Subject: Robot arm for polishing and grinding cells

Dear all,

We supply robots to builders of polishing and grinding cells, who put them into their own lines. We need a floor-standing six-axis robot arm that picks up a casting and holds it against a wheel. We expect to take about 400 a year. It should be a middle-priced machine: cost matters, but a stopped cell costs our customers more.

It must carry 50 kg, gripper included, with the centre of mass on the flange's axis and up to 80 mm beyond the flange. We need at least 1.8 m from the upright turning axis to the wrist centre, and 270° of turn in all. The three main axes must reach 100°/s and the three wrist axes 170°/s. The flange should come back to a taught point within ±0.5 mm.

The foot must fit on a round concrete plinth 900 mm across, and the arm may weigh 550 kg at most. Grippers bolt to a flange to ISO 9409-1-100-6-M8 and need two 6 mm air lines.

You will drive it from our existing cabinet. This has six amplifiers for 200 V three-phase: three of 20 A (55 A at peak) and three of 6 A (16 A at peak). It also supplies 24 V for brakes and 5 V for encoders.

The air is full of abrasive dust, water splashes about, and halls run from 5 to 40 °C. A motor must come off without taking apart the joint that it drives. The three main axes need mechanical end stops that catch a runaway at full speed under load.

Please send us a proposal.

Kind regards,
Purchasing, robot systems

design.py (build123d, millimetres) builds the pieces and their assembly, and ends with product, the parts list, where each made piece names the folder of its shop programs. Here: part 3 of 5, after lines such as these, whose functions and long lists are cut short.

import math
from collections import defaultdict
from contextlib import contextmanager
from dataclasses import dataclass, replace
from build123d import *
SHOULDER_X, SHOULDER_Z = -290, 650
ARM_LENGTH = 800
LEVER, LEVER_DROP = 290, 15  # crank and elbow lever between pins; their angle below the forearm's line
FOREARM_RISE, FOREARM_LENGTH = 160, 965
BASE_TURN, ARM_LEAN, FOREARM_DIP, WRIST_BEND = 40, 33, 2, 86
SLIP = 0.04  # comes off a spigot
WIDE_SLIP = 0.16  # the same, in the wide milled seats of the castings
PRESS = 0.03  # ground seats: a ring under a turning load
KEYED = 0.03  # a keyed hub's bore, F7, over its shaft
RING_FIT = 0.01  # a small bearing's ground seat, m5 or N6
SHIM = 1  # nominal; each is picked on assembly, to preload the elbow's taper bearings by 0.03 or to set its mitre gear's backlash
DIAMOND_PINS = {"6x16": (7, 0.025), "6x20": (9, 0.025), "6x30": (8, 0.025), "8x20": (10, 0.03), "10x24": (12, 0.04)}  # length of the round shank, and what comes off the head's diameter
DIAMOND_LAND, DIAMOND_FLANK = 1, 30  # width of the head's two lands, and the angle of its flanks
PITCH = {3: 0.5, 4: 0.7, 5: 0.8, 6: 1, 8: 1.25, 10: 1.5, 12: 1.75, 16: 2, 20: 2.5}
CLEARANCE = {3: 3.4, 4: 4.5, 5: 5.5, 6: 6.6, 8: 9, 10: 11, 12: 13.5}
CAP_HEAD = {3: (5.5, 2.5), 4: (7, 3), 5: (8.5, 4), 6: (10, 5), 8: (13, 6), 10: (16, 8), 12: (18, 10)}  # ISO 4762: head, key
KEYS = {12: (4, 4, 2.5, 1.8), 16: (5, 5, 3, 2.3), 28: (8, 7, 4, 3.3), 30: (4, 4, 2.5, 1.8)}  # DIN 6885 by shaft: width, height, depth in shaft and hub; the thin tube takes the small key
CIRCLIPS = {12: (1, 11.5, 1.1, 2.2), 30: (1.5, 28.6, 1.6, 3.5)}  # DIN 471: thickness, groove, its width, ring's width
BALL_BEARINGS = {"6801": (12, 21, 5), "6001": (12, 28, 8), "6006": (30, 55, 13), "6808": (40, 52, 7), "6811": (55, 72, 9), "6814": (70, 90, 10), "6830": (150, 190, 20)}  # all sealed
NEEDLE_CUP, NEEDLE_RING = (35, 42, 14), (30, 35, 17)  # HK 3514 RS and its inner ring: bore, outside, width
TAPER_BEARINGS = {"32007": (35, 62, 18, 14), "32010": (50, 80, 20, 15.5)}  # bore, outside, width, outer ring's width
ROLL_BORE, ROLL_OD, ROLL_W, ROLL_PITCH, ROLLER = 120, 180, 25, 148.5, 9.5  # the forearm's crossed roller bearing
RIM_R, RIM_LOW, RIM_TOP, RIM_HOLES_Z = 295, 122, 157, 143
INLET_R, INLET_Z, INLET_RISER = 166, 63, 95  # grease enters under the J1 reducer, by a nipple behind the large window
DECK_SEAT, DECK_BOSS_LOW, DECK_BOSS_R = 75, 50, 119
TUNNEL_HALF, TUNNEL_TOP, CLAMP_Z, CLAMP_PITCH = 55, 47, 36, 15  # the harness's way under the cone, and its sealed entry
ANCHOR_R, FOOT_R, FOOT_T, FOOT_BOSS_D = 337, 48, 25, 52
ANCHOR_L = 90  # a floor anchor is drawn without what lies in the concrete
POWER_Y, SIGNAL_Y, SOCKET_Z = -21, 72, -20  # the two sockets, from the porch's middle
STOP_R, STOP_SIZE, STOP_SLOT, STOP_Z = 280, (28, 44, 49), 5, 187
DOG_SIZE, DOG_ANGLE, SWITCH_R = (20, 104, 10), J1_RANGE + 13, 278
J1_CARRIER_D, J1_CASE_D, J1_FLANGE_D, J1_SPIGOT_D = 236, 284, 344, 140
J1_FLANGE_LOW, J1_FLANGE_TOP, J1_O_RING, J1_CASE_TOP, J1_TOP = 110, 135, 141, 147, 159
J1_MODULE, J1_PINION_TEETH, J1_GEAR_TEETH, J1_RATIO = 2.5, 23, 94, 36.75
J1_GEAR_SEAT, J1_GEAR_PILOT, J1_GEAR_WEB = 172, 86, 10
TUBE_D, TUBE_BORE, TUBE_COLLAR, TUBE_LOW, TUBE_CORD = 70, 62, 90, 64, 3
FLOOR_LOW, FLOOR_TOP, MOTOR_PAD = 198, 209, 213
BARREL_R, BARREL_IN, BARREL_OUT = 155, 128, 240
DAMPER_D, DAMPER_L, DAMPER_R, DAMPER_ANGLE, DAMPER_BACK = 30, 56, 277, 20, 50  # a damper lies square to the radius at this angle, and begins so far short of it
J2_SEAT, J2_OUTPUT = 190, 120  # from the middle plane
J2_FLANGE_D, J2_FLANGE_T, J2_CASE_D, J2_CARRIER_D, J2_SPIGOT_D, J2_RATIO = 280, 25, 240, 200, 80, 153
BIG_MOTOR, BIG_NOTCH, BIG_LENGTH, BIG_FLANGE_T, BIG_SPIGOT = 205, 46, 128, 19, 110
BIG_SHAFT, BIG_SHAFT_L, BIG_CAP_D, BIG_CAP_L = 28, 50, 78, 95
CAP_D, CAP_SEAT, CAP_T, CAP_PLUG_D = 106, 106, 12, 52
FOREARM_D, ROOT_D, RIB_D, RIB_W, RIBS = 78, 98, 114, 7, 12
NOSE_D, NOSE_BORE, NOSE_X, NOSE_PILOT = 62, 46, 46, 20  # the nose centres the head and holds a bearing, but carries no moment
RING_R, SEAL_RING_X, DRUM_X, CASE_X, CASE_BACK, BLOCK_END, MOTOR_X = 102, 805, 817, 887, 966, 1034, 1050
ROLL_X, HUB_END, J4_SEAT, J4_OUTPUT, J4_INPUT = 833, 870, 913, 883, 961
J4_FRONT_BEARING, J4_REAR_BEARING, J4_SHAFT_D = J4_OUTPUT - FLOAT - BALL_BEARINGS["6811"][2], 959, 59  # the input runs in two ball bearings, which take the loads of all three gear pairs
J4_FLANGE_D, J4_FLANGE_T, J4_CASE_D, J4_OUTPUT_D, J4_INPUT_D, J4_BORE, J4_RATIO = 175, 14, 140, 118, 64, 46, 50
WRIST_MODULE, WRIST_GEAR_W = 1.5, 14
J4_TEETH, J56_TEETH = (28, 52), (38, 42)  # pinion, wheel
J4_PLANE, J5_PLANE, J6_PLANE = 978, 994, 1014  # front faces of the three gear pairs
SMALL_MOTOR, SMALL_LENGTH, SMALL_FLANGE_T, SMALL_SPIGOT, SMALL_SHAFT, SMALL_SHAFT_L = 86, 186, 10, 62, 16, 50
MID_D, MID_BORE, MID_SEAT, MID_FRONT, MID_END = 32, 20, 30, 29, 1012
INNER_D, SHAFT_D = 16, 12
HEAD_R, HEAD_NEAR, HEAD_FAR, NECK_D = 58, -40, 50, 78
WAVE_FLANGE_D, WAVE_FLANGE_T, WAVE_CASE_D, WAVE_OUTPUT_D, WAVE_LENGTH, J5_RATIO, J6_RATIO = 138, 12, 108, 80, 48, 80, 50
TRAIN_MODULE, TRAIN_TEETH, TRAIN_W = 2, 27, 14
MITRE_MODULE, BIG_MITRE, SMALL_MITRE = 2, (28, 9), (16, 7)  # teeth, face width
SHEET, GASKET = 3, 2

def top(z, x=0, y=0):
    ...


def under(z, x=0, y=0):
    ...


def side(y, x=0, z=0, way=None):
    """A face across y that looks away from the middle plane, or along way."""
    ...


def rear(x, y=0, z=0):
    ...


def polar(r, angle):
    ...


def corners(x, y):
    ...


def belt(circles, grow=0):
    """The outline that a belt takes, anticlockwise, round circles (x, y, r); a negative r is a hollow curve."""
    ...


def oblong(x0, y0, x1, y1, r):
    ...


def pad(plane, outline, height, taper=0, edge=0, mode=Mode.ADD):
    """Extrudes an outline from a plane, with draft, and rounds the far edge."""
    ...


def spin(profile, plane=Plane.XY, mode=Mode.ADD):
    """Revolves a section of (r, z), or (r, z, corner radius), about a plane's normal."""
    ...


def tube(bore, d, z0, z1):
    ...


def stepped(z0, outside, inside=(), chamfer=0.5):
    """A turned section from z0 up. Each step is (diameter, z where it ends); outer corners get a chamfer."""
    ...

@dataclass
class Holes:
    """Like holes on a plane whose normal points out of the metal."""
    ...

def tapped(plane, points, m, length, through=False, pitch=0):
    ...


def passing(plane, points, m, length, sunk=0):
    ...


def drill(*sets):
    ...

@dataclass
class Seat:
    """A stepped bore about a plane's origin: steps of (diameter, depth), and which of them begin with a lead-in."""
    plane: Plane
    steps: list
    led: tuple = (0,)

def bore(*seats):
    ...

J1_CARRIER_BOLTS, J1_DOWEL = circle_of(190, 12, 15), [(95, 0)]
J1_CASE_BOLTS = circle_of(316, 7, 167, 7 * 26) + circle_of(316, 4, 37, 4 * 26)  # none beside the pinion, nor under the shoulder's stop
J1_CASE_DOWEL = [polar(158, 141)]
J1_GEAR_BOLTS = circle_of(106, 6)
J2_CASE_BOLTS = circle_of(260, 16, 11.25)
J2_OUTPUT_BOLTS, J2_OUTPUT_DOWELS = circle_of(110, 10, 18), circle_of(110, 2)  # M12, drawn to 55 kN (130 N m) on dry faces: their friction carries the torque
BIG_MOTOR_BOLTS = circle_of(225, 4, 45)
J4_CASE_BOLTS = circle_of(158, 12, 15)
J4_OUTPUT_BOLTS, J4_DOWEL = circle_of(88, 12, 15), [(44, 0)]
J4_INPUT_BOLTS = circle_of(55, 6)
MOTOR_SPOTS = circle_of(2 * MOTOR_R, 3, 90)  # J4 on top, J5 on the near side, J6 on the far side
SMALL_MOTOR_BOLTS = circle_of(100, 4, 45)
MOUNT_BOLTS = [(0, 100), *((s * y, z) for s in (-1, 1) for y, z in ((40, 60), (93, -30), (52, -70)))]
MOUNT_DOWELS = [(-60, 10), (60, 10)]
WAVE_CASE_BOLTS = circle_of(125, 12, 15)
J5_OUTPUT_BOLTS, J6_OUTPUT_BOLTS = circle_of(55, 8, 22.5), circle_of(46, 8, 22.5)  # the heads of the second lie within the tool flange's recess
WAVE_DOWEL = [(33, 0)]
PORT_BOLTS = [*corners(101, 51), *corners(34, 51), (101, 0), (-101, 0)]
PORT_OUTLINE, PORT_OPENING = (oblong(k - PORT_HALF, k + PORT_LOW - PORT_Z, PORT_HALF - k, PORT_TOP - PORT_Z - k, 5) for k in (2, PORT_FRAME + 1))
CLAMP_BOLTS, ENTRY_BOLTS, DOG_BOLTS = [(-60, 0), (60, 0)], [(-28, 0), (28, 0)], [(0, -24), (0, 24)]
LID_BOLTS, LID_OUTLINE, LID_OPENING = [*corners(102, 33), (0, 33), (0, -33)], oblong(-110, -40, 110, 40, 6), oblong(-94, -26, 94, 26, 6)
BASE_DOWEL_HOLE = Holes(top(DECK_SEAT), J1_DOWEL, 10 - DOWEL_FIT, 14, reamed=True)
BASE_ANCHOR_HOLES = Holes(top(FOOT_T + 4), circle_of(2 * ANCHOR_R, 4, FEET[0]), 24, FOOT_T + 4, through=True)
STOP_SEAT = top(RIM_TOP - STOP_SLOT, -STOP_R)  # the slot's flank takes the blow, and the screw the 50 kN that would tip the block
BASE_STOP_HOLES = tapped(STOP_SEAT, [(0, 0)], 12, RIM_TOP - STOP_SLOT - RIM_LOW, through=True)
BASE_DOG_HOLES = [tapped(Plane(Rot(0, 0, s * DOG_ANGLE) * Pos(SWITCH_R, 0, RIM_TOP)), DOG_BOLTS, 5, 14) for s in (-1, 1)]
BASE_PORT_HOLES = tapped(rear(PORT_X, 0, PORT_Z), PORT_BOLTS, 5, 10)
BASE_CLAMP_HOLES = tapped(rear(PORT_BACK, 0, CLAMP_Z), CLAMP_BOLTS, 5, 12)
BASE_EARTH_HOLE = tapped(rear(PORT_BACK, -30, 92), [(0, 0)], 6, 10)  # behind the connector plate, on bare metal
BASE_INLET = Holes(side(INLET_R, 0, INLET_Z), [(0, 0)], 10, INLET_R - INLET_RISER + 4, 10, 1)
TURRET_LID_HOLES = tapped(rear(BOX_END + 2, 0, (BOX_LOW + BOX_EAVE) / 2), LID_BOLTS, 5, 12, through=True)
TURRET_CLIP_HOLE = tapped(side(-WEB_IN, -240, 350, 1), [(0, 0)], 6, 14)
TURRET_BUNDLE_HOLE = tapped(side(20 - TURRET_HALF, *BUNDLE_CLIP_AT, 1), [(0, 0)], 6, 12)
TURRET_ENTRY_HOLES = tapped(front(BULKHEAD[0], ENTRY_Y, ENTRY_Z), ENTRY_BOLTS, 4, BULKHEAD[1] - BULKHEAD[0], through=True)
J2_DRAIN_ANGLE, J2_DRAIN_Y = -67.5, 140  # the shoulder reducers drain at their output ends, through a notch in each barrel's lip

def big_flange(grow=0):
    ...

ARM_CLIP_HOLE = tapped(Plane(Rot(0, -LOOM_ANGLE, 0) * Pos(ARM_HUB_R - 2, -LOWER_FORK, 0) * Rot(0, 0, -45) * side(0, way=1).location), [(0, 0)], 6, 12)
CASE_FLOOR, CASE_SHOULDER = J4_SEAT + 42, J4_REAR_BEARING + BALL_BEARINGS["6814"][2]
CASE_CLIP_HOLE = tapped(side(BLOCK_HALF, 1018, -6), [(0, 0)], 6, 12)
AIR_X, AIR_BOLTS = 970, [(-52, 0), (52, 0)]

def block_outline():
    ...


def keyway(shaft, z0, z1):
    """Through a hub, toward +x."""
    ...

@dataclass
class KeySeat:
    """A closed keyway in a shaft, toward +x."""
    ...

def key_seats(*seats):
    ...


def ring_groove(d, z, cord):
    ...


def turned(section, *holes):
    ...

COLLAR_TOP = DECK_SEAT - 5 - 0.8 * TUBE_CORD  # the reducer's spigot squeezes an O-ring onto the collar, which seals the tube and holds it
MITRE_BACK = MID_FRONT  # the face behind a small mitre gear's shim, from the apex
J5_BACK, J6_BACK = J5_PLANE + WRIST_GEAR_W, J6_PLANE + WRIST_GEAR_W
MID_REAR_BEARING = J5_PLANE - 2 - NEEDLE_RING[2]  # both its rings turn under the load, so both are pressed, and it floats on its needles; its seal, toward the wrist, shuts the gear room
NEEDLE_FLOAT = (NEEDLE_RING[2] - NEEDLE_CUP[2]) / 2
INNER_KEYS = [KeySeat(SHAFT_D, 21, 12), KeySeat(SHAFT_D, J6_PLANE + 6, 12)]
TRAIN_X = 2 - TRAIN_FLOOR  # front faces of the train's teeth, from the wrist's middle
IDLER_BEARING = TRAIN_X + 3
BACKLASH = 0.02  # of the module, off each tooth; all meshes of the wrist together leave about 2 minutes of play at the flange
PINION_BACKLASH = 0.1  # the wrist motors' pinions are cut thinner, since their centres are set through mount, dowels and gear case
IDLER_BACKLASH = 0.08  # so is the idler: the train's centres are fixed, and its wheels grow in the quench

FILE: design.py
# J1's centres may close by 0.41; fits, the two bores' places and the hardened gear's run-out take 0.25 at worst. The turret keeps 0.25 minute of play
J1_BACKLASH = 0.06


def half_tooth(module, teeth, r, backlash=BACKLASH):
    """Half a tooth's angle at the radius r, in radians."""
    angle, base = math.radians(20), module * teeth / 2 * math.cos(math.radians(20))
    roll = math.acos(min(base / r, 1))
    return (math.pi / 2 - backlash) / teeth + math.tan(angle) - angle - math.tan(roll) + roll


@dataclass
class Spur:
    """A spur gear: its blank's steps as for stepped(), and where its teeth begin and end."""
    module: float
    teeth: int
    start: float
    end: float
    z0: float
    outside: list
    inside: list
    backlash: float = BACKLASH

    def blank(self):
        return stepped(self.z0, [(d or self.module * (self.teeth + 2), z) for d, z in self.outside], self.inside, 0.4)


def cut_teeth(gear):
    m, count = gear.module, gear.teeth
    root, foot, tip = (m * (count / 2 + k) for k in (-1.25, -0.95, 1))
    flank = [(r, math.degrees(math.pi / count - half_tooth(m, count, r, gear.backlash))) for r in (foot, foot + 0.85 * m, tip + 0.2)]
    floor = (root, flank[0][1] - math.degrees(0.21 * m / root))
    at = lambda spot, s: polar(spot[0], 180 / count + s * spot[1])
    with BuildSketch(top(gear.start)) as gaps:
        with BuildLine():
            for s in (-1, 1):
                ThreePointArc(*(at(spot, s) for spot in flank))
            Polyline(at(flank[0], -1), at(floor, -1), at(floor, 1), at(flank[0], 1))
            Polyline(at(flank[2], -1), at((tip + 1, 0), 1), at(flank[2], 1))
        make_face()
    gap = Solid.extrude(gaps.sketch.face(), (0, 0, gear.end - gear.start))
    add([gap.rotate(Axis.Z, 360 * k / count) for k in range(count)], mode=Mode.SUBTRACT)


def spur_gear(gear, *holes, shaft=0):
    with BuildPart() as wheel:
        spin(gear.blank())
        if holes:
            drill(*holes)
        if shaft:
            keyway(shaft, gear.z0, gear.outside[-1][1])
        cut_teeth(gear)
    return wheel.part


def set_screw_hole(m, hub, bore, z):
    """Square to the keyway."""
    return tapped(Plane((0, hub / 2, z), x_dir=(1, 0, 0), z_dir=(0, 1, 0)), [(0, 0)], m, (hub - bore) / 2 + 1, through=True)


J1_GEAR_TOP = J1_GEAR_SEAT + 16
CENTRE_GEAR = Spur(J1_MODULE, J1_GEAR_TEETH, J1_GEAR_SEAT - 4, J1_GEAR_TOP, J1_GEAR_SEAT - 4, [(0, J1_GEAR_TOP)], [(204, J1_GEAR_SEAT), (J1_GEAR_PILOT, J1_GEAR_SEAT + J1_GEAR_WEB), (204, J1_GEAR_TOP)], J1_BACKLASH)
CENTRE_GEAR_HOLES = passing(top(J1_GEAR_SEAT + J1_GEAR_WEB), J1_GEAR_BOLTS, 8, J1_GEAR_WEB)
J1_PINION_LOW = MOTOR_PAD - BIG_SHAFT_L - 1
TURRET_PINION = Spur(J1_MODULE, J1_PINION_TEETH, J1_PINION_LOW, J1_GEAR_TOP + 2, J1_PINION_LOW, [(0, J1_GEAR_TOP + 2), (44, MOTOR_PAD - 7)], [(BIG_SHAFT + KEYED, MOTOR_PAD - 7)], J1_BACKLASH)
J4_BACK = J4_PLANE + WRIST_GEAR_W
ROLL_WHEEL = Spur(WRIST_MODULE, J4_TEETH[1], J4_PLANE, J4_BACK, J4_INPUT - 4, [(BALL_BEARINGS["6814"][0] + RING_FIT, CASE_SHOULDER), (73.5, J4_PLANE), (0, J4_BACK)],
                  [(J4_INPUT_D, J4_INPUT), (39, MID_REAR_BEARING + NEEDLE_FLOAT), (NEEDLE_CUP[1] - PRESS, J4_BACK)])
ROLL_WHEEL_HOLES = passing(top(J4_BACK), J4_INPUT_BOLTS, 4, J4_BACK - J4_INPUT, sunk=21)
ROLL_PINION = Spur(WRIST_MODULE, J4_TEETH[0], J4_PLANE, J4_BACK, J4_PLANE, [(0, J4_BACK), (30, J6_BACK)], [(SMALL_SHAFT + KEYED, J6_BACK)], PINION_BACKLASH)
ROLL_PINION_SCREW = set_screw_hole(5, 30, SMALL_SHAFT, J6_BACK - 12)
WRIST_PINION = Spur(WRIST_MODULE, J56_TEETH[0], J5_PLANE, J5_BACK, J5_PLANE, [(0, J5_BACK), (30, J6_BACK)], [(SMALL_SHAFT + KEYED, J6_BACK)], PINION_BACKLASH)  # turned end for end on the J6 motor
WRIST_PINION_SCREW = set_screw_hole(5, 30, SMALL_SHAFT, J6_BACK - 12)
TUBE_WHEEL = Spur(WRIST_MODULE, J56_TEETH[1], J5_PLANE, J5_BACK, J5_PLANE - 2, [(37, J5_PLANE), (0, J5_BACK)], [(MID_SEAT + KEYED, J5_BACK)])
SHAFT_WHEEL = Spur(WRIST_MODULE, J56_TEETH[1], J6_PLANE, J6_BACK, J6_PLANE - 2, [(18, J6_PLANE), (0, J6_BACK)], [(SHAFT_D + KEYED, J6_BACK)])
TRAIN_WHEEL = Spur(TRAIN_MODULE, TRAIN_TEETH, TRAIN_X, TRAIN_X + TRAIN_W, TRAIN_X - 2, [(18, TRAIN_X), (0, TRAIN_X + TRAIN_W)], [(SHAFT_D + KEYED, TRAIN_X + TRAIN_W)])
IDLER = Spur(TRAIN_MODULE, TRAIN_TEETH, TRAIN_X, TRAIN_X + TRAIN_W, TRAIN_X, [(0, TRAIN_X + TRAIN_W)], [(BALL_BEARINGS["6001"][1] - RING_FIT, IDLER_BEARING + 8), (25, TRAIN_X + TRAIN_W)], IDLER_BACKLASH)


def make_centre_gear():
    return spur_gear(CENTRE_GEAR, CENTRE_GEAR_HOLES)


def make_turret_pinion():
    return spur_gear(TURRET_PINION, shaft=BIG_SHAFT)


def make_roll_wheel():
    return spur_gear(ROLL_WHEEL, ROLL_WHEEL_HOLES)


def make_roll_pinion():
    return spur_gear(ROLL_PINION, ROLL_PINION_SCREW, shaft=SMALL_SHAFT)


def make_wrist_pinion():
    return spur_gear(WRIST_PINION, WRIST_PINION_SCREW, shaft=SMALL_SHAFT)


def make_tube_wheel():
    return spur_gear(TUBE_WHEEL, shaft=MID_SEAT)


def make_shaft_wheel():
    return spur_gear(SHAFT_WHEEL, shaft=SHAFT_D)


def make_train_wheel():
    return spur_gear(TRAIN_WHEEL, shaft=SHAFT_D)


def make_idler():
    return spur_gear(IDLER)


@dataclass
class Mitre:
    """A straight mitre gear with its apex at the origin and its hub toward +z."""
    teeth: int
    face: float
    shaft: int
    hub: float
    back: float
    addendum = 0.8 * MITRE_MODULE  # stub teeth
    dedendum = MITRE_MODULE

    @property
    def cone(self):
        return MITRE_MODULE * self.teeth / math.sqrt(2)

    def spot(self, height, size=1):
        """(r, z) at a height over the pitch cone on the back cone, drawn toward the apex by size."""
        return round(size * (self.cone + height) / math.sqrt(2), 3), round(size * (self.cone - height) / math.sqrt(2), 3)

    def blank(self):
        toe, r = 1 - self.face / self.cone, (self.shaft + KEYED) / 2
        dish, heel = self.spot(-self.dedendum - 0.6, toe), self.spot(-self.dedendum - 1)
        return [(r, dish[1]), dish, self.spot(self.addendum, toe), self.spot(self.addendum), heel, (self.hub / 2, heel[1]), (self.hub / 2, self.back - 0.6), (r + 3, self.back - 0.6), (r + 3, self.back), (r + 0.4, self.back), (r, self.back - 0.4)]

    def gap(self):
        """Half of a gap at the heel, from the root up: (half width, height over the pitch cone)."""
        count = self.teeth * math.sqrt(2)
        rows = [(r, math.pi / count - half_tooth(MITRE_MODULE, count, r)) for r in (self.cone + h * MITRE_MODULE for h in (-0.6, -0.2, 0.2, 0.55, 0.95))]
        flank = [(r * math.sin(a), r * math.cos(a) - self.cone) for r, a in rows]
        return [(flank[0][0] - 0.2, -self.dedendum), *flank]

    def key_seat(self):
        return KeySeat(self.shaft, self.back - 7, 12)

    def screw_hole(self):
        return set_screw_hole(4, self.hub, self.shaft, self.back - 5.2)


def mitre_gear(gear):
    half = gear.gap()
    heel = [Vector(gear.spot(h)[0], s * w, gear.spot(h)[1]) for s, rows in ((1, half), (-1, half[::-1])) for w, h in rows]
    gap = Solid.make_loft([Wire.make_polygon([p * size for p in heel]) for size in (0.9 - gear.face / gear.cone, 1.1)], ruled=True)
    with BuildPart() as wheel:
        spin(gear.blank())
        drill(gear.screw_hole())
        keyway(gear.shaft, 0, gear.back)
        add([gap.rotate(Axis.Z, 360 * (k + 0.5) / gear.teeth) for k in range(gear.teeth)], mode=Mode.SUBTRACT)
    return wheel.part


SHAFT_MITRE = Mitre(*SMALL_MITRE, SHAFT_D, 22, MITRE_BACK - SHIM)
TUBE_MITRE = Mitre(*BIG_MITRE, MID_SEAT, 42, NOSE_X - SHIM)
BEND_MITRE = Mitre(*BIG_MITRE, SHAFT_D, 24, HEAD_FAR - 8 - SHIM)


def make_shaft_mitre():
    return mitre_gear(SHAFT_MITRE)


def make_tube_mitre():
    return mitre_gear(TUBE_MITRE)


def make_bend_mitre():
    return mitre_gear(BEND_MITRE)


# ---- Plates, stop and board

MOUNT_T = MOTOR_X - BLOCK_END
MOUNT_SEATS = [Seat(top(MOUNT_T, *spot), [(SMALL_SPIGOT, MOUNT_T)]) for spot in MOTOR_SPOTS]
MOUNT_HOLES = passing(top(MOUNT_T), MOUNT_BOLTS, 6, MOUNT_T, sunk=7)
MOUNT_DOWEL_HOLES = Holes(top(MOUNT_T), MOUNT_DOWELS, 6, MOUNT_T, reamed=True, through=True)
MOUNT_MOTOR_HOLES = tapped(top(MOUNT_T), [(x + u, y + v) for x, y in MOTOR_SPOTS for u, v in SMALL_MOTOR_BOLTS], 6, MOUNT_T, through=True)


def make_motor_mount():
    with BuildPart() as plate:
        pad(Plane.XY, block_outline(), MOUNT_T)
        bore(*MOUNT_SEATS)
        drill(MOUNT_HOLES, MOUNT_DOWEL_HOLES, MOUNT_MOTOR_HOLES)
    return plate.part


STOP_HOLES = passing(top(STOP_SIZE[2]), BASE_STOP_HOLES.points, 12, STOP_SIZE[2], sunk=13)
STOP_HALF = (STOP_SIZE[1] - SLIP) / 2
STOP_BUFFER_HOLES = [tapped(side(s * STOP_HALF, 0, STOP_Z - RIM_TOP + STOP_SLOT), [(0, 0)], 6, 7.5) for s in (-1, 1)]
DOG_HOLES = passing(top(DOG_SIZE[2]), DOG_BOLTS, 5, DOG_SIZE[2], sunk=5.5)


def stop_outline():
    return belt(oblong(-STOP_SIZE[0] / 2, -STOP_HALF, STOP_SIZE[0] / 2, STOP_HALF, 3))


def dog_outline():
    return belt([(x, y, 3) for x, y in corners(DOG_SIZE[0] / 2 - 3, DOG_SIZE[1] / 2 - 3)])


def make_stop_block():
    with BuildPart() as block:
        pad(Plane.XY, stop_outline(), STOP_SIZE[2])
        drill(STOP_HOLES, *STOP_BUFFER_HOLES)
    return block.part


def make_switch_dog():
    with BuildPart() as dog:
        pad(Plane.XY, dog_outline(), DOG_SIZE[2])
        drill(DOG_HOLES)
    return dog.part


SOCKET_THREAD, SOCKET_WINDOW, SOCKET_BOLTS, MODULE_PITCH = 25, (112, 35), corners(65, 17.5), 14.6  # the round signal socket; the power socket's cut-out and screws, size 24 B
BOARD_SIZE, BOARD_X, BOARD_T, STANDOFF = (120, 46), -28, 1.6, 10
BOARD_BOLTS = corners(BOARD_SIZE[0] / 2 - 4, BOARD_SIZE[1] / 2 - 4)
BATTERY_X, BATTERY_BOLTS = 64, [(-21, 0), (21, 0)]
STANDOFF_SPOTS = [(BOARD_X + x, y) for x, y in BOARD_BOLTS] + [(BATTERY_X + x, y) for x, y in BATTERY_BOLTS]
PORT_PLATE = (PORT_OUTLINE, [(CLEARANCE[5], PORT_BOLTS), (SOCKET_THREAD + 0.5, [(SIGNAL_Y, SOCKET_Z)]), (CLEARANCE[4], [(POWER_Y + x, SOCKET_Z + y) for x, y in SOCKET_BOLTS])],
              [[(POWER_Y + x, SOCKET_Z + y, 2) for x, y in corners(SOCKET_WINDOW[0] / 2 - 2, SOCKET_WINDOW[1] / 2 - 2)]])  # outline, holes, windows
PORT_GASKET = (PORT_OUTLINE, [(CLEARANCE[5], PORT_BOLTS)], [PORT_OPENING])
BOX_LID = (LID_OUTLINE, [(CLEARANCE[5], LID_BOLTS), (4.2, STANDOFF_SPOTS)], [])
LID_GASKET = (LID_OUTLINE, [(CLEARANCE[5], LID_BOLTS)], [LID_OPENING])


def cut_plate(outline, holes, windows, thickness=SHEET):
    with BuildPart() as plate:
        pad(Plane.XY, belt(outline), thickness)
        for window in windows:
            pad(Plane.XY, belt(window), thickness, mode=Mode.SUBTRACT)
        for d, points in holes:
            with Locations(*points):
                Hole(d / 2)
    return plate.part


def make_connector_plate():
    return cut_plate(*PORT_PLATE)


def make_port_gasket():
    return cut_plate(*PORT_GASKET, GASKET)


def make_box_lid():
    return cut_plate(*BOX_LID)


def make_lid_gasket():
    return cut_plate(*LID_GASKET, GASKET)


def make_encoder_board():
    with BuildPart() as board:
        with BuildSketch():
            Rectangle(*BOARD_SIZE)
            with Locations(*BOARD_BOLTS):
                Circle(1.6, mode=Mode.SUBTRACT)
        extrude(amount=BOARD_T)
    return board.part


# ---- Bought units. Motors: flange face on z = 0, shaft toward -z, sockets toward -y on the large ones and +z on the wrist's

def shaft_key(shaft, middle, length):
    seat = KeySeat(shaft, middle, length)
    pad(seat.floor(), seat.outline(), KEYS[shaft][1])


def tapped_in(*sets):
    """A bought unit's threads, for product."""
    return [{"male": False, "d": h.d, "pitch": h.pitch, "from": list(p.position), "to": list((p * Pos(0, 0, -h.thread)).position)} for h in sets for p in h.places()]


def stud(d, pitch, z0, z1):
    return [{"male": True, "d": d, "pitch": pitch, "from": [0, 0, z0], "to": [0, 0, z1]}]


def unit_holes(plane, points, m, length, pitch=0):
    return Holes(plane, points, m, length, length, pitch or PITCH[m])


BIG_POWER_SOCKET = unit_holes(side(-BIG_MOTOR / 2 - 4, 0, 78), [(0, 0)], 28, 10, 1.5)
BIG_SIGNAL_SOCKET = unit_holes(side(-72, 0, BIG_LENGTH + 58), [(0, 0)], 17, 10, 1)
BIG_SHAFT_END = unit_holes(under(-BIG_SHAFT_L), [(0, 0)], 10, 24)
SMALL_POWER_SOCKET, SMALL_SIGNAL_SOCKET = unit_holes(top(SMALL_LENGTH), [(0, -20)], 16, 8, 1), unit_holes(top(SMALL_LENGTH), [(0, 20)], 12, 8, 1)


def make_big_stator():
    half, notch = BIG_MOTOR / 2, BIG_MOTOR / 2 - BIG_NOTCH
    quarter = [(half - 8, notch - 8, 8), (notch + 22, notch + 22, -22), (notch - 8, half - 8, 8)]
    body = [(*Vector(x, y).rotate(Axis.Z, a).to_tuple()[:2], r) for a in (0, 90, 180, 270) for x, y, r in quarter]
    with BuildPart() as case:
        pad(Plane.XY, big_flange(), BIG_FLANGE_T)
        pad(top(BIG_FLANGE_T), belt(body, -1), 68)
        pad(top(BIG_FLANGE_T + 68), belt(body), BIG_LENGTH - BIG_FLANGE_T - 68, 0, 3)
        spin(tube(0, BIG_SPIGOT - SLIP, -6, 0))
        ring_groove(BIG_SPIGOT, -3, 2)
        spin(tube(0, 40, -8, 0), BIG_POWER_SOCKET.plane)
        spin([(0, -6), (17.6, -6), (17.6, 14), (51, 14), (51, 84), (17.6, 84), (17.6, 90), (70, 90), (70, 122), (10, 122), (10, BIG_LENGTH), (0, BIG_LENGTH)], mode=Mode.SUBTRACT)
        drill(passing(top(BIG_FLANGE_T), BIG_MOTOR_BOLTS, 12, BIG_FLANGE_T), BIG_POWER_SOCKET)
    return case.part


def make_big_rotor():
    with BuildPart() as rotor:
        spin(stepped(-BIG_SHAFT_L, [(BIG_SHAFT, -7), (35, 16), (100, 82), (35, 94), (124, 99), (18, BIG_LENGTH + 30), (56, BIG_LENGTH + 32), (10, BIG_LENGTH + 40)]))
        shaft_key(BIG_SHAFT, -28, 32)
        drill(BIG_SHAFT_END)
    return rotor.part


def make_big_brake():
    return turned(tube(24, 139, 99.3, 122))


def make_big_encoder():
    end = BIG_LENGTH + BIG_CAP_L
    with BuildPart() as cap:
        spin([(0, BIG_LENGTH), (52, BIG_LENGTH), (50, BIG_LENGTH + 8, 2), (BIG_CAP_D / 2 + 3, BIG_LENGTH + 8), (BIG_CAP_D / 2, end, 4), (0, end)])
        pad(top(BIG_LENGTH + 34), belt(oblong(-25, -72, 25, -20, 4)), 48, 0, 3)
        spin(tube(0, 68, BIG_LENGTH, BIG_LENGTH + 46), mode=Mode.SUBTRACT)
        spin(tube(0, 68, BIG_LENGTH + 48, end - 4), mode=Mode.SUBTRACT)
        spin(tube(0, 12, BIG_LENGTH + 40, BIG_LENGTH + 50), mode=Mode.SUBTRACT)
        drill(BIG_SIGNAL_SOCKET)
    return cap.part


SMALL_BODY = 128


def make_small_stator():
    r = SMALL_MOTOR / 2
    with BuildPart() as case:
        pad(Plane.XY, belt(oblong(-r, -r, r, r, 9)), SMALL_FLANGE_T)
        spin([(0, -6), (SMALL_SPIGOT / 2 - SLIP / 2, -6), (SMALL_SPIGOT / 2 - SLIP / 2, 1), (r - 1, 1), (r - 1, 26), (r + 1, 28), (r + 1, 92), (r - 0.5, 93), (r - 0.5, SMALL_BODY), (0, SMALL_BODY)])
        ring_groove(SMALL_SPIGOT, -3, 2)
        spin([(0, -6), (10.1, -6), (10.1, 14), (23, 14), (23, 90), (10.1, 90), (10.1, 96), (36, 96), (36, 124), (6, 124), (6, SMALL_BODY), (0, SMALL_BODY)], mode=Mode.SUBTRACT)
        drill(passing(top(SMALL_FLANGE_T), SMALL_MOTOR_BOLTS, 6, SMALL_FLANGE_T))
    return case.part


def make_small_rotor():
    with BuildPart() as rotor:
        spin(stepped(-SMALL_SHAFT_L, [(SMALL_SHAFT, J6_BACK - MOTOR_X), (20, 16), (44, 88), (20, 99), (62, 103), (10, SMALL_BODY + 18), (50, SMALL_BODY + 20), (8, SMALL_BODY + 26)]))
        shaft_key(SMALL_SHAFT, -36, 20)
    return rotor.part


def make_small_brake():
    return turned(tube(14, 71, 103.3, 124))


def make_small_encoder():
    r = SMALL_MOTOR / 2
    with BuildPart() as cap:
        spin([(r - 4, SMALL_BODY), (r, SMALL_BODY), (r, SMALL_LENGTH, 9), (0, SMALL_LENGTH), (0, SMALL_LENGTH - 12), (r - 4, SMALL_LENGTH - 12)])
        drill(SMALL_POWER_SOCKET, SMALL_SIGNAL_SOCKET)
    return cap.part


POWER_PLUG, SIGNAL_PLUG, WRIST_POWER_PLUG, WRIST_PLUG = (28, 36, 56, 50), (17, 24, 46, 50), (16, 20, 16, 36), (12, 17, 14, 32)  # thread, body, rise to the elbow, reach along +x


def make_plug(thread, d, rise, reach):
    with BuildPart() as plug:
        spin([(0, -7), (thread / 2, -7), (thread / 2, 0), (d / 2 + 2, 0), (d / 2 + 2, 0.4 * rise), (d / 2, 0.4 * rise), (d / 2, rise + d / 2, 0.3 * d), (0, rise + d / 2)])
        spin([(0, 0), (0.44 * d, 0), (0.44 * d, 0.6 * reach), (0.5 * d, 0.6 * reach), (0.5 * d, 0.85 * reach), (0.34 * d, reach), (0, reach)], rear(0, 0, rise))
    return plug.part


def make_panel_socket():
    with BuildPart() as socket:
        pad(Plane.XY, belt(oblong(-70, -21.5, 70, 21.5, 4)), 4)
        pad(Plane.XY, belt(oblong(-60, -21.5, 60, 21.5, 6)), 29)
        pad(top(29), belt(oblong(-56, -17.5, 56, 17.5, 3)), -14, mode=Mode.SUBTRACT)
        pad(Plane.XY, belt(oblong(-53, -17, 53, 17, 2)), -SOCKET_DEPTH)
        drill(passing(top(4), SOCKET_BOLTS, 4, 4))
    return socket.part


def make_signal_socket():
    return turned([(0, -SOCKET_DEPTH), (SOCKET_THREAD / 2, -SOCKET_DEPTH), (SOCKET_THREAD / 2, 0), (16, 0), (16, 4), (13.5, 4), (13.5, 22), (11.5, 22), (11.5, 9), (0, 9)])


def make_cable_clamp(size, bolts, m, lanes):
    """Two halves with rubber inserts; lanes: (diameter, x, y)."""
    with BuildPart() as clamp:
        pad(Plane.XY, belt([(x, y, 4) for x, y in corners(size[0] / 2 - 4, size[1] / 2 - 4)]), size[2])
        drill(passing(top(size[2]), bolts, m, size[2]), *(Holes(top(size[2]), [spot], d, size[2]) for d, *spot in lanes))
    return clamp.part


SOCKET_DEPTH = 10
CABLE_CLAMP = ((134, 36, 10), CLAMP_BOLTS, 5, [(d, CLAMP_PITCH * (k - 3), 0) for k, d in enumerate((8, 12, 12, 12, 8, 8, 12))])
CABLE_ENTRY = ((68, 34, 9), ENTRY_BOLTS, 4, [*((6, x, y) for x in (-16, -8, 0) for y in (-4, 4)), (12, 13, 0)])


# J1 reducer, in the robot's own heights
J1_CARRIER_HOLES = passing(top(J1_TOP), J1_CARRIER_BOLTS, 12, J1_TOP - DECK_SEAT, sunk=14)
J1_CASE_THREADS = unit_holes(top(J1_FLANGE_TOP), J1_CASE_BOLTS, 12, J1_FLANGE_TOP - J1_FLANGE_LOW)
J1_INPUT_THREADS = unit_holes(top(J1_GEAR_SEAT), J1_GEAR_BOLTS, 8, 12)


def make_j1_carrier():
    """Its grease passage opens just above the lip seal."""
    return turned(stepped(DECK_SEAT - 5, [(J1_SPIGOT_D - SLIP, DECK_SEAT), (J1_CARRIER_D, J1_TOP)], [(TUBE_D + 1, 115), (108.2, 127.2), (96.2, J1_TOP)]), J1_CARRIER_HOLES,
                  Holes(under(DECK_SEAT), J1_DOWEL, 10, 14), Holes(under(DECK_SEAT), [(0, -INLET_RISER)], 8, 24), Holes(side(J1_CARRIER_D / 2, 0, DECK_SEAT + 20), [(0, 0)], 6, J1_CARRIER_D / 2 - INLET_RISER))


def make_j1_case():
    with BuildPart() as case:
        spin(stepped(DECK_SEAT + 4, [(J1_CASE_D - 14, J1_FLANGE_LOW), (J1_FLANGE_D, J1_FLANGE_TOP), (J1_CASE_D - 2 * SLIP, J1_CASE_TOP)], [(J1_CARRIER_D + 0.2, J1_CASE_TOP)]))
        ring_groove(J1_CASE_D, J1_O_RING, 3)
        drill(J1_CASE_THREADS, Holes(top(J1_FLANGE_TOP), J1_CASE_DOWEL, 10, 14))
    return case.part


def make_j1_input():
    return turned(stepped(115.2, [(108, 127), (96, J1_TOP + 1), (124, J1_GEAR_SEAT), (J1_GEAR_PILOT - SLIP, J1_GEAR_SEAT + 6)], [(TUBE_D + 4, J1_GEAR_SEAT + 6)]), J1_INPUT_THREADS)


# Shoulder reducer: z is the distance from the robot's middle plane
J2_BACK = J2_SEAT + J2_FLANGE_T
J2_CARRIER_HOLES = passing(top(J2_BACK + 2), J2_OUTPUT_BOLTS, 12, J2_BACK + 2 - J2_OUTPUT, sunk=13)
J2_DRAIN = unit_holes(Plane((*polar(J2_CASE_D / 2 - 7, J2_DRAIN_ANGLE), J2_DRAIN_Y), z_dir=(*polar(1, J2_DRAIN_ANGLE), 0)), [(0, 0)], 10, 14, 1)


def make_j2_case():
    with BuildPart() as case:
        spin(stepped(J2_OUTPUT + 6, [(J2_CASE_D - 14, J2_SEAT - 24), (J2_CASE_D - WIDE_SLIP, J2_SEAT), (J2_FLANGE_D, J2_BACK), (J2_CASE_D - 2 * SLIP, J2_BACK + 8)], [(J2_CARRIER_D + 0.2, J2_BACK), (J2_CASE_D - 12, J2_BACK + 8)]))
        ring_groove(J2_CASE_D, J2_BACK + 4, 2)
        drill(passing(top(J2_BACK), J2_CASE_BOLTS, 10, J2_FLANGE_T), J2_DRAIN)
    return case.part


def make_j2_carrier():
    return turned(stepped(J2_OUTPUT - 5, [(J2_SPIGOT_D - SLIP, J2_OUTPUT), (J2_CARRIER_D, J2_BACK + 2)], [(0, 170), (44.2, J2_BACK + 2)]), J2_CARRIER_HOLES, Holes(under(J2_OUTPUT), J2_OUTPUT_DOWELS, 10, 22))


J2_INPUT_FLOOR = BARREL_OUT - BIG_SHAFT_L - 1
J2_INPUT_HOLE = passing(under(J2_INPUT_FLOOR - 17), [(0, 0)], 10, 17, sunk=11)


def make_j2_input():
    """It comes loose with the reducer. Its screw draws it against the shoulder of the motor's shaft, 2 mm clear of the carrier."""
    end = BARREL_OUT - 7
    with BuildPart() as gear:
        spin(stepped(J2_INPUT_FLOOR - 17, [(44, end)], [(0, J2_INPUT_FLOOR), (BIG_SHAFT + KEYED, end)]))
        keyway(BIG_SHAFT, J2_INPUT_FLOOR, end)
        drill(J2_INPUT_HOLE)
    return gear.part

# J4 reducer: z is the distance from the wrist centre
J4_OUTPUT_THREADS = unit_holes(under(J4_OUTPUT), J4_OUTPUT_BOLTS, 6, 12)
J4_INPUT_THREADS = unit_holes(top(J4_INPUT), J4_INPUT_BOLTS, 4, 7.5)
J4_CASE_HOLES = passing(under(J4_SEAT - J4_FLANGE_T), J4_CASE_BOLTS, 6, J4_FLANGE_T)


def make_j4_case():
    with BuildPart() as case:
        spin(stepped(J4_OUTPUT + 4, [(J4_CASE_D, J4_SEAT - J4_FLANGE_T), (J4_FLANGE_D, J4_SEAT), (J4_CASE_D - SLIP, J4_SEAT + 40)], [(J4_OUTPUT_D + 0.2, J4_SEAT - 2), (J4_SHAFT_D + 0.2, J4_SEAT + 40)]))
        ring_groove(J4_CASE_D, J4_SEAT + 6, 2)
        drill(J4_CASE_HOLES)
    return case.part


def make_j4_output():
    return turned(stepped(J4_OUTPUT, [(J4_OUTPUT_D - SLIP, J4_SEAT - 2.2)], [(J4_SHAFT_D + 0.2, J4_SEAT - 2.2)]), J4_OUTPUT_THREADS, Holes(under(J4_OUTPUT), J4_DOWEL, 6, 10))


def make_j4_input():
    d, _, width = BALL_BEARINGS["6811"]
    return turned(stepped(J4_FRONT_BEARING - 0.5, [(d + RING_FIT, J4_FRONT_BEARING + width), (J4_SHAFT_D, J4_SEAT + 40.2), (J4_INPUT_D - SLIP, J4_INPUT)], [(J4_BORE, J4_INPUT)]), J4_INPUT_THREADS)


# Wrist reducer: flange seat on z = 0, output toward +z
J5_OUTPUT_THREADS = unit_holes(top(WAVE_LENGTH), J5_OUTPUT_BOLTS, 10, 15)
J6_OUTPUT_THREADS = unit_holes(top(WAVE_LENGTH), J6_OUTPUT_BOLTS, 8, 15)
WAVE_CASE_HOLES = passing(top(WAVE_FLANGE_T), WAVE_CASE_BOLTS, 6, WAVE_FLANGE_T)


def make_wave_case():
    with BuildPart() as case:
        spin(stepped(-6, [(WAVE_CASE_D - SLIP, 0), (WAVE_FLANGE_D, WAVE_FLANGE_T), (WAVE_CASE_D, WAVE_LENGTH - 4)], [(24.2, 24), (WAVE_OUTPUT_D + 0.2, WAVE_LENGTH - 4)]))
        ring_groove(WAVE_CASE_D, -3, 2)
        drill(WAVE_CASE_HOLES)
    return case.part


def make_wave_output(threads):
    return turned(stepped(24.2, [(WAVE_OUTPUT_D - SLIP, WAVE_LENGTH)]), threads, Holes(top(WAVE_LENGTH), WAVE_DOWEL, 6, 10))


def make_wave_input(gear, seat):
    """About the apex of the mitre gear that it carries; seat is the reducer's flange."""
    with BuildPart() as shaft:
        spin(stepped(gear.back - 16, [(SHAFT_D, gear.back + SHIM), (24, seat + 24)]))
        key_seats(gear.key_seat())
    return shaft.part


# ---- Standard parts

def hexagon(across):
    return belt([(*polar(across / math.sqrt(3), a), 0) for a in range(0, 360, 60)])


def make_cap_screw(m, length):
    head, key = CAP_HEAD[m]
    with BuildPart() as screw:
        spin([(0, -length), (m / 2 - 0.1 * m, -length), (m / 2, 0.1 * m - length), (m / 2, 0), (head / 2, 0), (head / 2, 0.9 * m), (head / 2 - 0.09 * m, m), (0, m)])
        pad(top(m), hexagon(key), -0.55 * m, mode=Mode.SUBTRACT)
    return screw.part


def make_tie_screw():
    with BuildPart() as screw:
        spin([(0, -25), (4.4, -25), (5, -24.4), (5, 0), (8.75, 0), (8.75, 0.8), (7.9, 2.2), (3.9, 5.5), (0, 5.5)])
        pad(top(5.5), hexagon(6), -3.5, mode=Mode.SUBTRACT)
    return screw.part


def make_set_screw(m, length):
    with BuildPart() as screw:
        spin([(0, -length), (0.3 * m, -length), (m / 2, 0.2 * m - length), (m / 2, 0), (0, 0)])
        pad(Plane.XY, hexagon(m / 2), -0.45 * m, mode=Mode.SUBTRACT)
    return screw.part


def make_nut(thread, across, height):
    with BuildPart() as nut:
        pad(Plane.XY, hexagon(across), height)
        Hole(thread / 2)
    return nut.part


def make_washer(bore, d, thickness):
    return turned(tube(bore, d, 0, thickness))


SHIMS = {"Elbow shim": (15, 21), "Mitre shim": (12, 18), "Tube shim": (30, 42)}


def make_shim(bore, d):
    return make_washer(bore + 0.1, d - 0.1, SHIM)


def make_rod(m, length):
    return turned(stepped(-length, [(m, 0)], chamfer=0.6))


def make_dowel(d, length):
    return turned(stepped(0, [(d, length)], chamfer=0.1 * d))


def make_diamond_pin(d, length):
    """Its round shank is pressed in. The head bears on two lands, toward +y and -y, and leaves its hole room along x."""
    shank, play = DIAMOND_PINS[f"{d}x{length}"]
    land, r = DIAMOND_LAND / 2, (d - play) / 2
    waist = land + r * math.tan(math.radians(DIAMOND_FLANK))
    with BuildPart() as pin:
        spin(stepped(0, [(d, shank), (2 * r, length)], chamfer=0.1 * d))
        with BuildSketch(top(shank)):
            Rectangle(2 * d, 2 * d)
            Polygon((waist, 0), (land, r), (-land, r), (-waist, 0), (-land, -r), (land, -r), align=None, mode=Mode.SUBTRACT)
        extrude(amount=length - shank, mode=Mode.SUBTRACT)
    return pin.part


def make_key():
    with BuildPart() as key:
        pad(Plane.XY, INNER_KEYS[0].outline(), KEYS[SHAFT_D][1])
    return key.part


def make_circlip(shaft):
    thickness, groove, _, width = CIRCLIPS[shaft]
    with BuildPart() as clip:
        with BuildSketch():
            Circle(groove / 2 + width)
            with Locations(*[polar(groove / 2 + 0.75 * width, a) for a in (-90 - 400 / (shaft + 8), -90 + 400 / (shaft + 8))]):
                Circle(0.7 * width)
                Circle(0.3 * width, mode=Mode.SUBTRACT)
            Circle(groove / 2, mode=Mode.SUBTRACT)
            with Locations((0, -shaft)):
                Rectangle(1.5, 2 * shaft, mode=Mode.SUBTRACT)
        extrude(amount=thickness)
    return clip.part


def make_inner_ring(size):
    d, od, width = BALL_BEARINGS[size]
    return turned(tube(d, d + 0.32 * (od - d), 0, width))


def make_outer_ring(size):
    """With its balls and shields."""
    d, od, width = BALL_BEARINGS[size]
    lip, land = (d + 0.32 * (od - d)) / 2 + 0.05, (od - 0.32 * (od - d)) / 2
    return turned([(lip, 0.3), (land, 0.3), (land, 0), (od / 2, 0), (od / 2, width), (land, width), (land, width - 0.3), (lip, width - 0.3)])


def make_needle_ring():
    return turned(tube(*NEEDLE_RING[:2], 0, NEEDLE_RING[2]))


def make_needle_cup():
    """With its needles and seal."""
    d, od, width = NEEDLE_CUP
    return turned(tube(d + 0.1, od, NEEDLE_FLOAT, NEEDLE_FLOAT + width))


def make_roll_ring(outer):
    """The row of crossed rollers is a ridge on the inner ring."""
    r, half, middle = ROLL_PITCH / 2, ROLLER / math.sqrt(2), ROLL_W / 2
    seam, seat = (r + 0.25, ROLL_OD / 2) if outer else (r, ROLL_BORE / 2)
    return turned([(seat, 0), (seam, 0), (seam, middle - half), (seam + half, middle), (seam, middle + half), (seam, ROLL_W), (seat, ROLL_W)])


TAPER = math.tan(math.radians(14))


def make_taper_cup(size):
    """Its back on z = 0."""
    d, od, _, width = TAPER_BEARINGS[size]
    race = od / 2 - 0.2 * (od - d)
    return turned([(race, 0), (od / 2, 0), (od / 2, width), (race + width * TAPER, width)])


def make_taper_cone(size):
    """With its rollers; its back on z = width."""
    d, od, width, cup = TAPER_BEARINGS[size]
    race = od / 2 - 0.2 * (od - d) - 0.05
    return turned([(d / 2, 0.5), (d / 2 + 3, 0.5), (d / 2 + 3, 1.5), (race + 1.5 * TAPER, 1.5), (race + cup * TAPER, cup), (d / 2 + 6, cup + 1), (d / 2 + 6, width), (d / 2, width)])


def make_lip_seal(d, od, width):
    """Air side on z = 0."""
    r, room = d / 2, (od - d) / 2
    return turned([(r + 0.2 * room, 0), (od / 2, 0), (od / 2, width), (r + 0.75 * room, width), (r + 0.75 * room, 0.3 * width), (r + 0.35 * room, 0.3 * width), (r + 0.4 * room, 0.9 * width), (r + 0.2 * room, 0.95 * width), (r, 0.72 * width), (r + 0.18 * room, 0.3 * width)])


O_RINGS = {"J1": (J1_CASE_D, 3), "Shoulder": (J2_CASE_D, 2), "J4": (J4_CASE_D, 2), "Roll": (ROLL_OD, 2), "Wrist": (WAVE_CASE_D, 2), "Large motor": (BIG_SPIGOT, 2), "Small motor": (SMALL_SPIGOT, 2),
           "Cable tube": (TUBE_D + 1.6 * TUBE_CORD, TUBE_CORD)}  # spigot, cord


def make_o_ring(spigot, cord):
    with BuildPart() as ring:
        Torus(spigot / 2 - 0.3 * cord, cord / 2)
    return ring.part


def make_end_plug():
    r = CAP_PLUG_D / 2
    return turned([(0, 0), (r, 0, 1), (r, -7), (r - 3, -7), (r - 3, -2.5), (0, -2.5)])


def make_eye_bolt():
    with BuildPart() as bolt:
        spin([(0, -27), (7, -27), (8, -26), (8, 0), (17.5, 0), (17.5, 5), (5, 12), (0, 12)])
        with Locations(Location((0, 0, 30.5), (90, 0, 0))):
            Torus(24.5, 6.9)
    return bolt.part


def make_grease_nipple():
    with BuildPart() as nipple:
        spin([(0, -5.5), (5, -5.5), (5, 0), (3, 0), (3, 3), (2.45, 4.4), (2.45, 5.8), (3.25, 6.8), (3.25, 7.9), (1.6, 10.5), (0, 10.5)])
        pad(Plane.XY, hexagon(11), 3)
    return nipple.part


def make_drain_plug():
    with BuildPart() as plug:
        spin([(0, -8), (5, -8), (5, 0), (7, 0), (7, 3), (0, 3)])
        pad(top(3), hexagon(5), -5, mode=Mode.SUBTRACT)
    return plug.part


def make_buffer(d, height, m, length):
    return turned([(0, -length), (m / 2, -length), (m / 2, 0), (d / 2, 0), (d / 2 - 1, height, 3), (0, height)])


def make_damper(length):
    return turned(stepped(-12, [(10, 0), (DAMPER_D, length)], chamfer=1))


def make_switch():
    """Its sensing face on z = 0."""
    return turned(stepped(0, [(12, 80), (8, 88)]))


def make_standoff():
    with BuildPart() as post:
        spin(tube(3, 4.2, 0, STANDOFF))
    return post.part


def make_battery():
    with BuildPart() as pack:
        pad(Plane.XY, belt(oblong(-26, -6, 26, 6, 3)), 2)
        pad(Plane.XY, belt(oblong(-15, -23, 15, 23, 3)), 26, 0, 2.5)
        drill(passing(top(2), BATTERY_BOLTS, 3, 2))
    return pack.part


AIR_PORTS = [(-6, 24), (6, 24)]


def make_air_manifold():
    with BuildPart() as block:
        pad(Plane.XY, belt(oblong(-61, -13, 61, 13, 4)), 5)
        pad(Plane.XY, belt(oblong(-38, -13, 38, 13, 2)), 34, 0, 1.5)
        for y, z in AIR_PORTS:
            spin(tube(0, 11, -45, 45), rear(0, y, z))
            spin(tube(0, 6, -45, 45), rear(0, y, z), Mode.SUBTRACT)
        drill(passing(top(5), AIR_BOLTS, 6, 5))
    return block.part


def make_grommet(hole, wall):
    """Its barrel is drawn oversize, as it comes."""
    r, grip = hole / 2, 0.6
    return turned([(r - wall, 3, 1), (r + 3, 3, 1), (r + 3, 0), (r + grip, 0), (r + grip, -8), (r, -10), (r - wall, -10, 1)])


TERMINAL_END = (26.5, 0, 3.4)  # where its wire leaves, along x


def make_ring_terminal():
    with BuildPart() as terminal:
        pad(Plane.XY, belt([(0, 0, 6), (15, -2, 0), (15, 2, 0)]), 1)
        Hole(3.2)
        spin(tube(0, 6.7, -13.5, 0), rear(*TERMINAL_END))
    return terminal.part


def clip_axis(d):
    """From a clip's screw; the loom runs along x."""
    return 0, d / 2 + 11.5, d / 2 + 2


def make_loom_clip(d):
    with BuildPart() as clip:
        pad(Plane.XY, belt([(0, 0, 7), (7, clip_axis(d)[1], 0), (-7, clip_axis(d)[1], 0)]), 2)
        spin(tube(d, d + 4, -7, 7), rear(*clip_axis(d)))
        drill(passing(top(2), [(0, 0)], 6, 2))
    return clip.part


STRAP_W, STRAP_LANES = 20, [(FOREARM_D / 2 + 3, y) for y in (-3.1, 3.1)]  # where the two air lines pass


def make_hose_strap():
    held = [(0, 0, FOREARM_D / 2), *((x, y, 3.2) for x, y in STRAP_LANES)]
    with BuildPart() as strap:
        pad(top(-STRAP_W / 2), belt(held, 1.2), STRAP_W)
        pad(top(-STRAP_W / 2), belt(held), STRAP_W, mode=Mode.SUBTRACT)
    return strap.part


# ---- The links' frames in the pose

WORLD = Location()
BASE = Rot(0, 0, BASE_TURN)
SHOULDER = Pos(SHOULDER_X, 0, SHOULDER_Z)
ARM = SHOULDER * Rot(0, ARM_LEAN - 90, 0)
ELBOW = Pos((ARM * Pos(ARM_LENGTH, 0, 0)).position) * Rot(0, -FOREARM_DIP, 0)
CRANK = SHOULDER * Rot(0, LEVER_DROP - FOREARM_DIP, 0)
LINK = Pos((CRANK * Pos(LEVER, 0, 0)).position) * Rot(0, ARM_LEAN - 90, 0)
FOREARM = ELBOW * Pos(-FOREARM_LENGTH, 0, FOREARM_RISE)
ROLL = FOREARM * rear(0).location  # z along the forearm, toward the elbow
WRIST = FOREARM * Rot(0, 90 - WRIST_BEND, 0)
FLIP = Rot(180, 0, 0)
LID = TURRET_LID_HOLES.plane.offset(0.85 * GASKET).location
ENTRY = TURRET_ENTRY_HOLES.plane.location
BOARD = LID * Pos(BOARD_X, 0, SHEET - STANDOFF) * FLIP
PORT = BASE * BASE_PORT_HOLES.plane.offset(0.85 * GASKET).location
CLAMP = BASE * BASE_CLAMP_HOLES.plane.location
EARTH = BASE * BASE_EARTH_HOLE.plane.location * Rot(0, 0, 180)
BUNDLE_CLIP = TURRET_BUNDLE_HOLE.places()[0] * Rot(0, 0, -90)
ARM_CLIP = ARM * ARM_CLIP_HOLE.places()[0]
TURRET_CLIP = TURRET_CLIP_HOLE.places()[0] * Rot(0, 0, -90)
CASE_CLIP = FOREARM * CASE_CLIP_HOLE.places()[0]


# ---- Assembly: each call places copies, gives them their body and adds a step to the order

PLACES, BODIES, JOINS, STEPS, SCREW_SIZES = defaultdict(list), defaultdict(list), [], [[]], {}
PLUG_ENDS = defaultdict(list)


def up(place, z):
    return place * Pos(0, 0, z)


def xyz(vector):
    return [round(v, 4) + 0 for v in vector]


def way(place, x=0, y=0, z=0):
    return (place * Pos(x, y, z)).position - place.position


def copy_of(name, body, place):
    PLACES[name].append(place)
    BODIES[body].append(f"{name}-{len(PLACES[name])}")
    return BODIES[body][-1]


def step(copies, *moves):
    """The moves lead from the copies' place outward."""
    route = {"from": xyz(moves[0].normalized()), "travel": round(moves[0].length)} if len(moves) == 1 else {"path": [xyz(move) for move in moves]}
    STEPS[-1].append({"put": copies, **(route if STEPS[-1] else {})})


def put(name, body, places, travel=100, tight=None):
    """Brings copies in along their own z, from the other end if travel is negative; tight is the copy that they are pressed in or on."""
    places = places if isinstance(places, list) else [places]
    copies = [copy_of(name, body, place) for place in places]
    step(copies, way(places[0], z=travel))
    JOINS.extend([copy, tight, "press"] for copy in copies if tight)
    return copies[0]


def put_unit(travel, *parts):
    copies = [copy_of(*part) for part in parts]
    step(copies, way(parts[0][2], z=travel))
    return copies


@contextmanager
def aside(name, *moves):
    STEPS.append([])
    yield
    steps = STEPS.pop()
    STEPS[-1].append({"group": name, "steps": steps})
    step(["@" + name], *moves)


def screws(m, length, body, frame, holes, beside=False):
    """beside: the screws lie along the forearm, so each is brought in from the side before it goes into its hole."""
    name = f"Screw M{m}x{length}"
    SCREW_SIZES[name] = m, length
    places = [frame * place for place in holes.places(holes.sink[1] if holes.sink else 0)]
    if beside:
        for place in places:
            step([copy_of(name, body, place)], way(place, z=length + 10), (place.position - (frame * holes.plane.location).position).normalized() * 150)
    else:
        step([copy_of(name, body, place) for place in places], way(places[0], z=length + 60))


def set_screw(m, length, body, frame, hole, reach):
    """Its tip bears on a shaft that lies reach below the hole's mouth."""
    name = f"Set screw M{m}x{length}"
    SCREW_SIZES[name] = m, length
    put(name, body, frame * hole.places(reach - length)[0], length + 30)


def locating_pins(size, body, frame, holes, depth, travel, tight):
    """A pilot on the plane's origin centres the joint or, of two holes, a round dowel in the first.
    A diamond pin clocks it, with its lands square to the line from that centre; the screws' friction carries the torque."""
    places, line = [frame * place for place in holes.places(depth)], Vector(holes.points[-1])
    if len(places) > 1:
        put(f"Dowel {size}", body, places[0], travel, tight)
        line -= Vector(holes.points[0])
    put(f"Diamond pin {size}", body, places[-1] * Rot(0, 0, math.degrees(math.atan2(line.Y, line.X))), travel, tight)


def key(body, shaft, seat, out):
    step([copy_of("Key", body, shaft * seat.floor().location)], way(shaft, x=4), way(shaft, z=out))


def bearing(size, place, travel, inner, outer):
    """inner and outer: each ring's body and, if it is fast there, the copy that holds it and how; glue is retaining compound."""
    rings = put_unit(travel, (f"Bearing {size} inner", inner[0], place), (f"Bearing {size} outer", outer[0], place))
    JOINS.extend([ring, *seat[1:]] for ring, seat in zip(rings, (inner, outer)) if len(seat) > 1)


def o_ring(name, body, place, travel):
    put(f"{name} O-ring", body, place, travel)


def greased(body, frame, *ports):
    for name, place in zip(("Grease nipple", "Drain plug"), (place for port in ports for place in port.places())):
        put(name, body, frame * place, 40)


def bonded(copy, shaft):
    """Retaining compound takes up the play of a keyed hub."""
    JOINS.append([copy, shaft, "glue"])


def loom_clip(name, body, place):
    put(name, body, place, 40)
    screws(6, 12, body, place, passing(top(2), [(0, 0)], 6, 2))


def meshed(place, teeth, mate, mate_teeth):
    """Turns a gear about its own z until a gap faces the tooth of its mate."""
    def toward(gear, other):
        spot = (gear.inverse() * up(other, 100)).position
        return math.degrees(math.atan2(spot.Y, spot.X))

    return place * Rot(0, 0, toward(place, mate) - (180 - toward(mate, place) * mate_teeth) / teeth)


def motor(size, body, place, rotor, shaft):
    put_unit(100, (f"{size} stator", body, place), (f"{size} rotor", rotor, shaft), (f"{size} brake", body, place), (f"{size} encoder", body, place))
    o_ring(f"{size} motor", body, up(place, -3), -80)


def plug(name, axis, body, place, sizes):
    step([copy_of(name, body, place)], *((way(place, z=8), Vector(0, 0, 400)) if axis == "J1" else (way(place, z=40),)))
    PLUG_ENDS[axis].append(place * Pos(sizes[3], 0, sizes[2]))


def big_motor_fittings(axis, place, turn):
    screws(12, 35, "turret", place, passing(top(BIG_FLANGE_T), BIG_MOTOR_BOLTS, 12, BIG_FLANGE_T))
    plug("Power plug", axis, "turret", place * BIG_POWER_SOCKET.places()[0] * Rot(0, 0, turn), POWER_PLUG)
    plug("Encoder plug", axis, "turret", place * BIG_SIGNAL_SOCKET.places()[0] * Rot(0, 0, turn), SIGNAL_PLUG)


def build_base():
    base = put("Base", "base", BASE)
    put("Tube grommet", "base", up(WORLD, DECK_BOSS_LOW) * FLIP, 60, base)
    anchors = [BASE * place for place in BASE_ANCHOR_HOLES.places()]
    put("Anchor", "base", [up(place, ANCHOR_L - FOOT_T - 4) for place in anchors], 250)
    put("Anchor washer", "base", anchors, 60)
    put("Anchor nut", "base", [up(place, 3) for place in anchors], 60)
    for holes in BASE_DOG_HOLES:
        put("Switch dog", "base", BASE * holes.plane.location, 40)
        screws(5, 16, "base", BASE * holes.plane.location, DOG_HOLES)
    block = BASE * STOP_SEAT.location
    with aside("stop", way(block, z=80)):
        put("Stop block", "base", block)
        for hole in STOP_BUFFER_HOLES:
            put("Stop buffer", "base", block * hole.places()[0], 30)
    screws(12, 60, "base", block, STOP_HOLES)
    put("Grease nipple", "base", BASE * BASE_INLET.places()[0], 140)
    put("Cable tube", "base", WORLD, 150)
    o_ring("Cable tube", "base", up(WORLD, COLLAR_TOP + 0.4 * TUBE_CORD), 160)
    locating_pins("10x24", "base", BASE, BASE_DOWEL_HOLE, 12, 150, base)
    put_unit(200, ("J1 carrier", "base", BASE), ("J1 case", "turret", WORLD), ("J1 input", "J1 input", WORLD))
    screws(12, 90, "base", BASE, J1_CARRIER_HOLES)
    o_ring("J1", "turret", up(WORLD, J1_O_RING), 100)
    put("Centre gear", "J1 input", WORLD)
    screws(8, 20, "J1 input", WORLD, CENTRE_GEAR_HOLES)
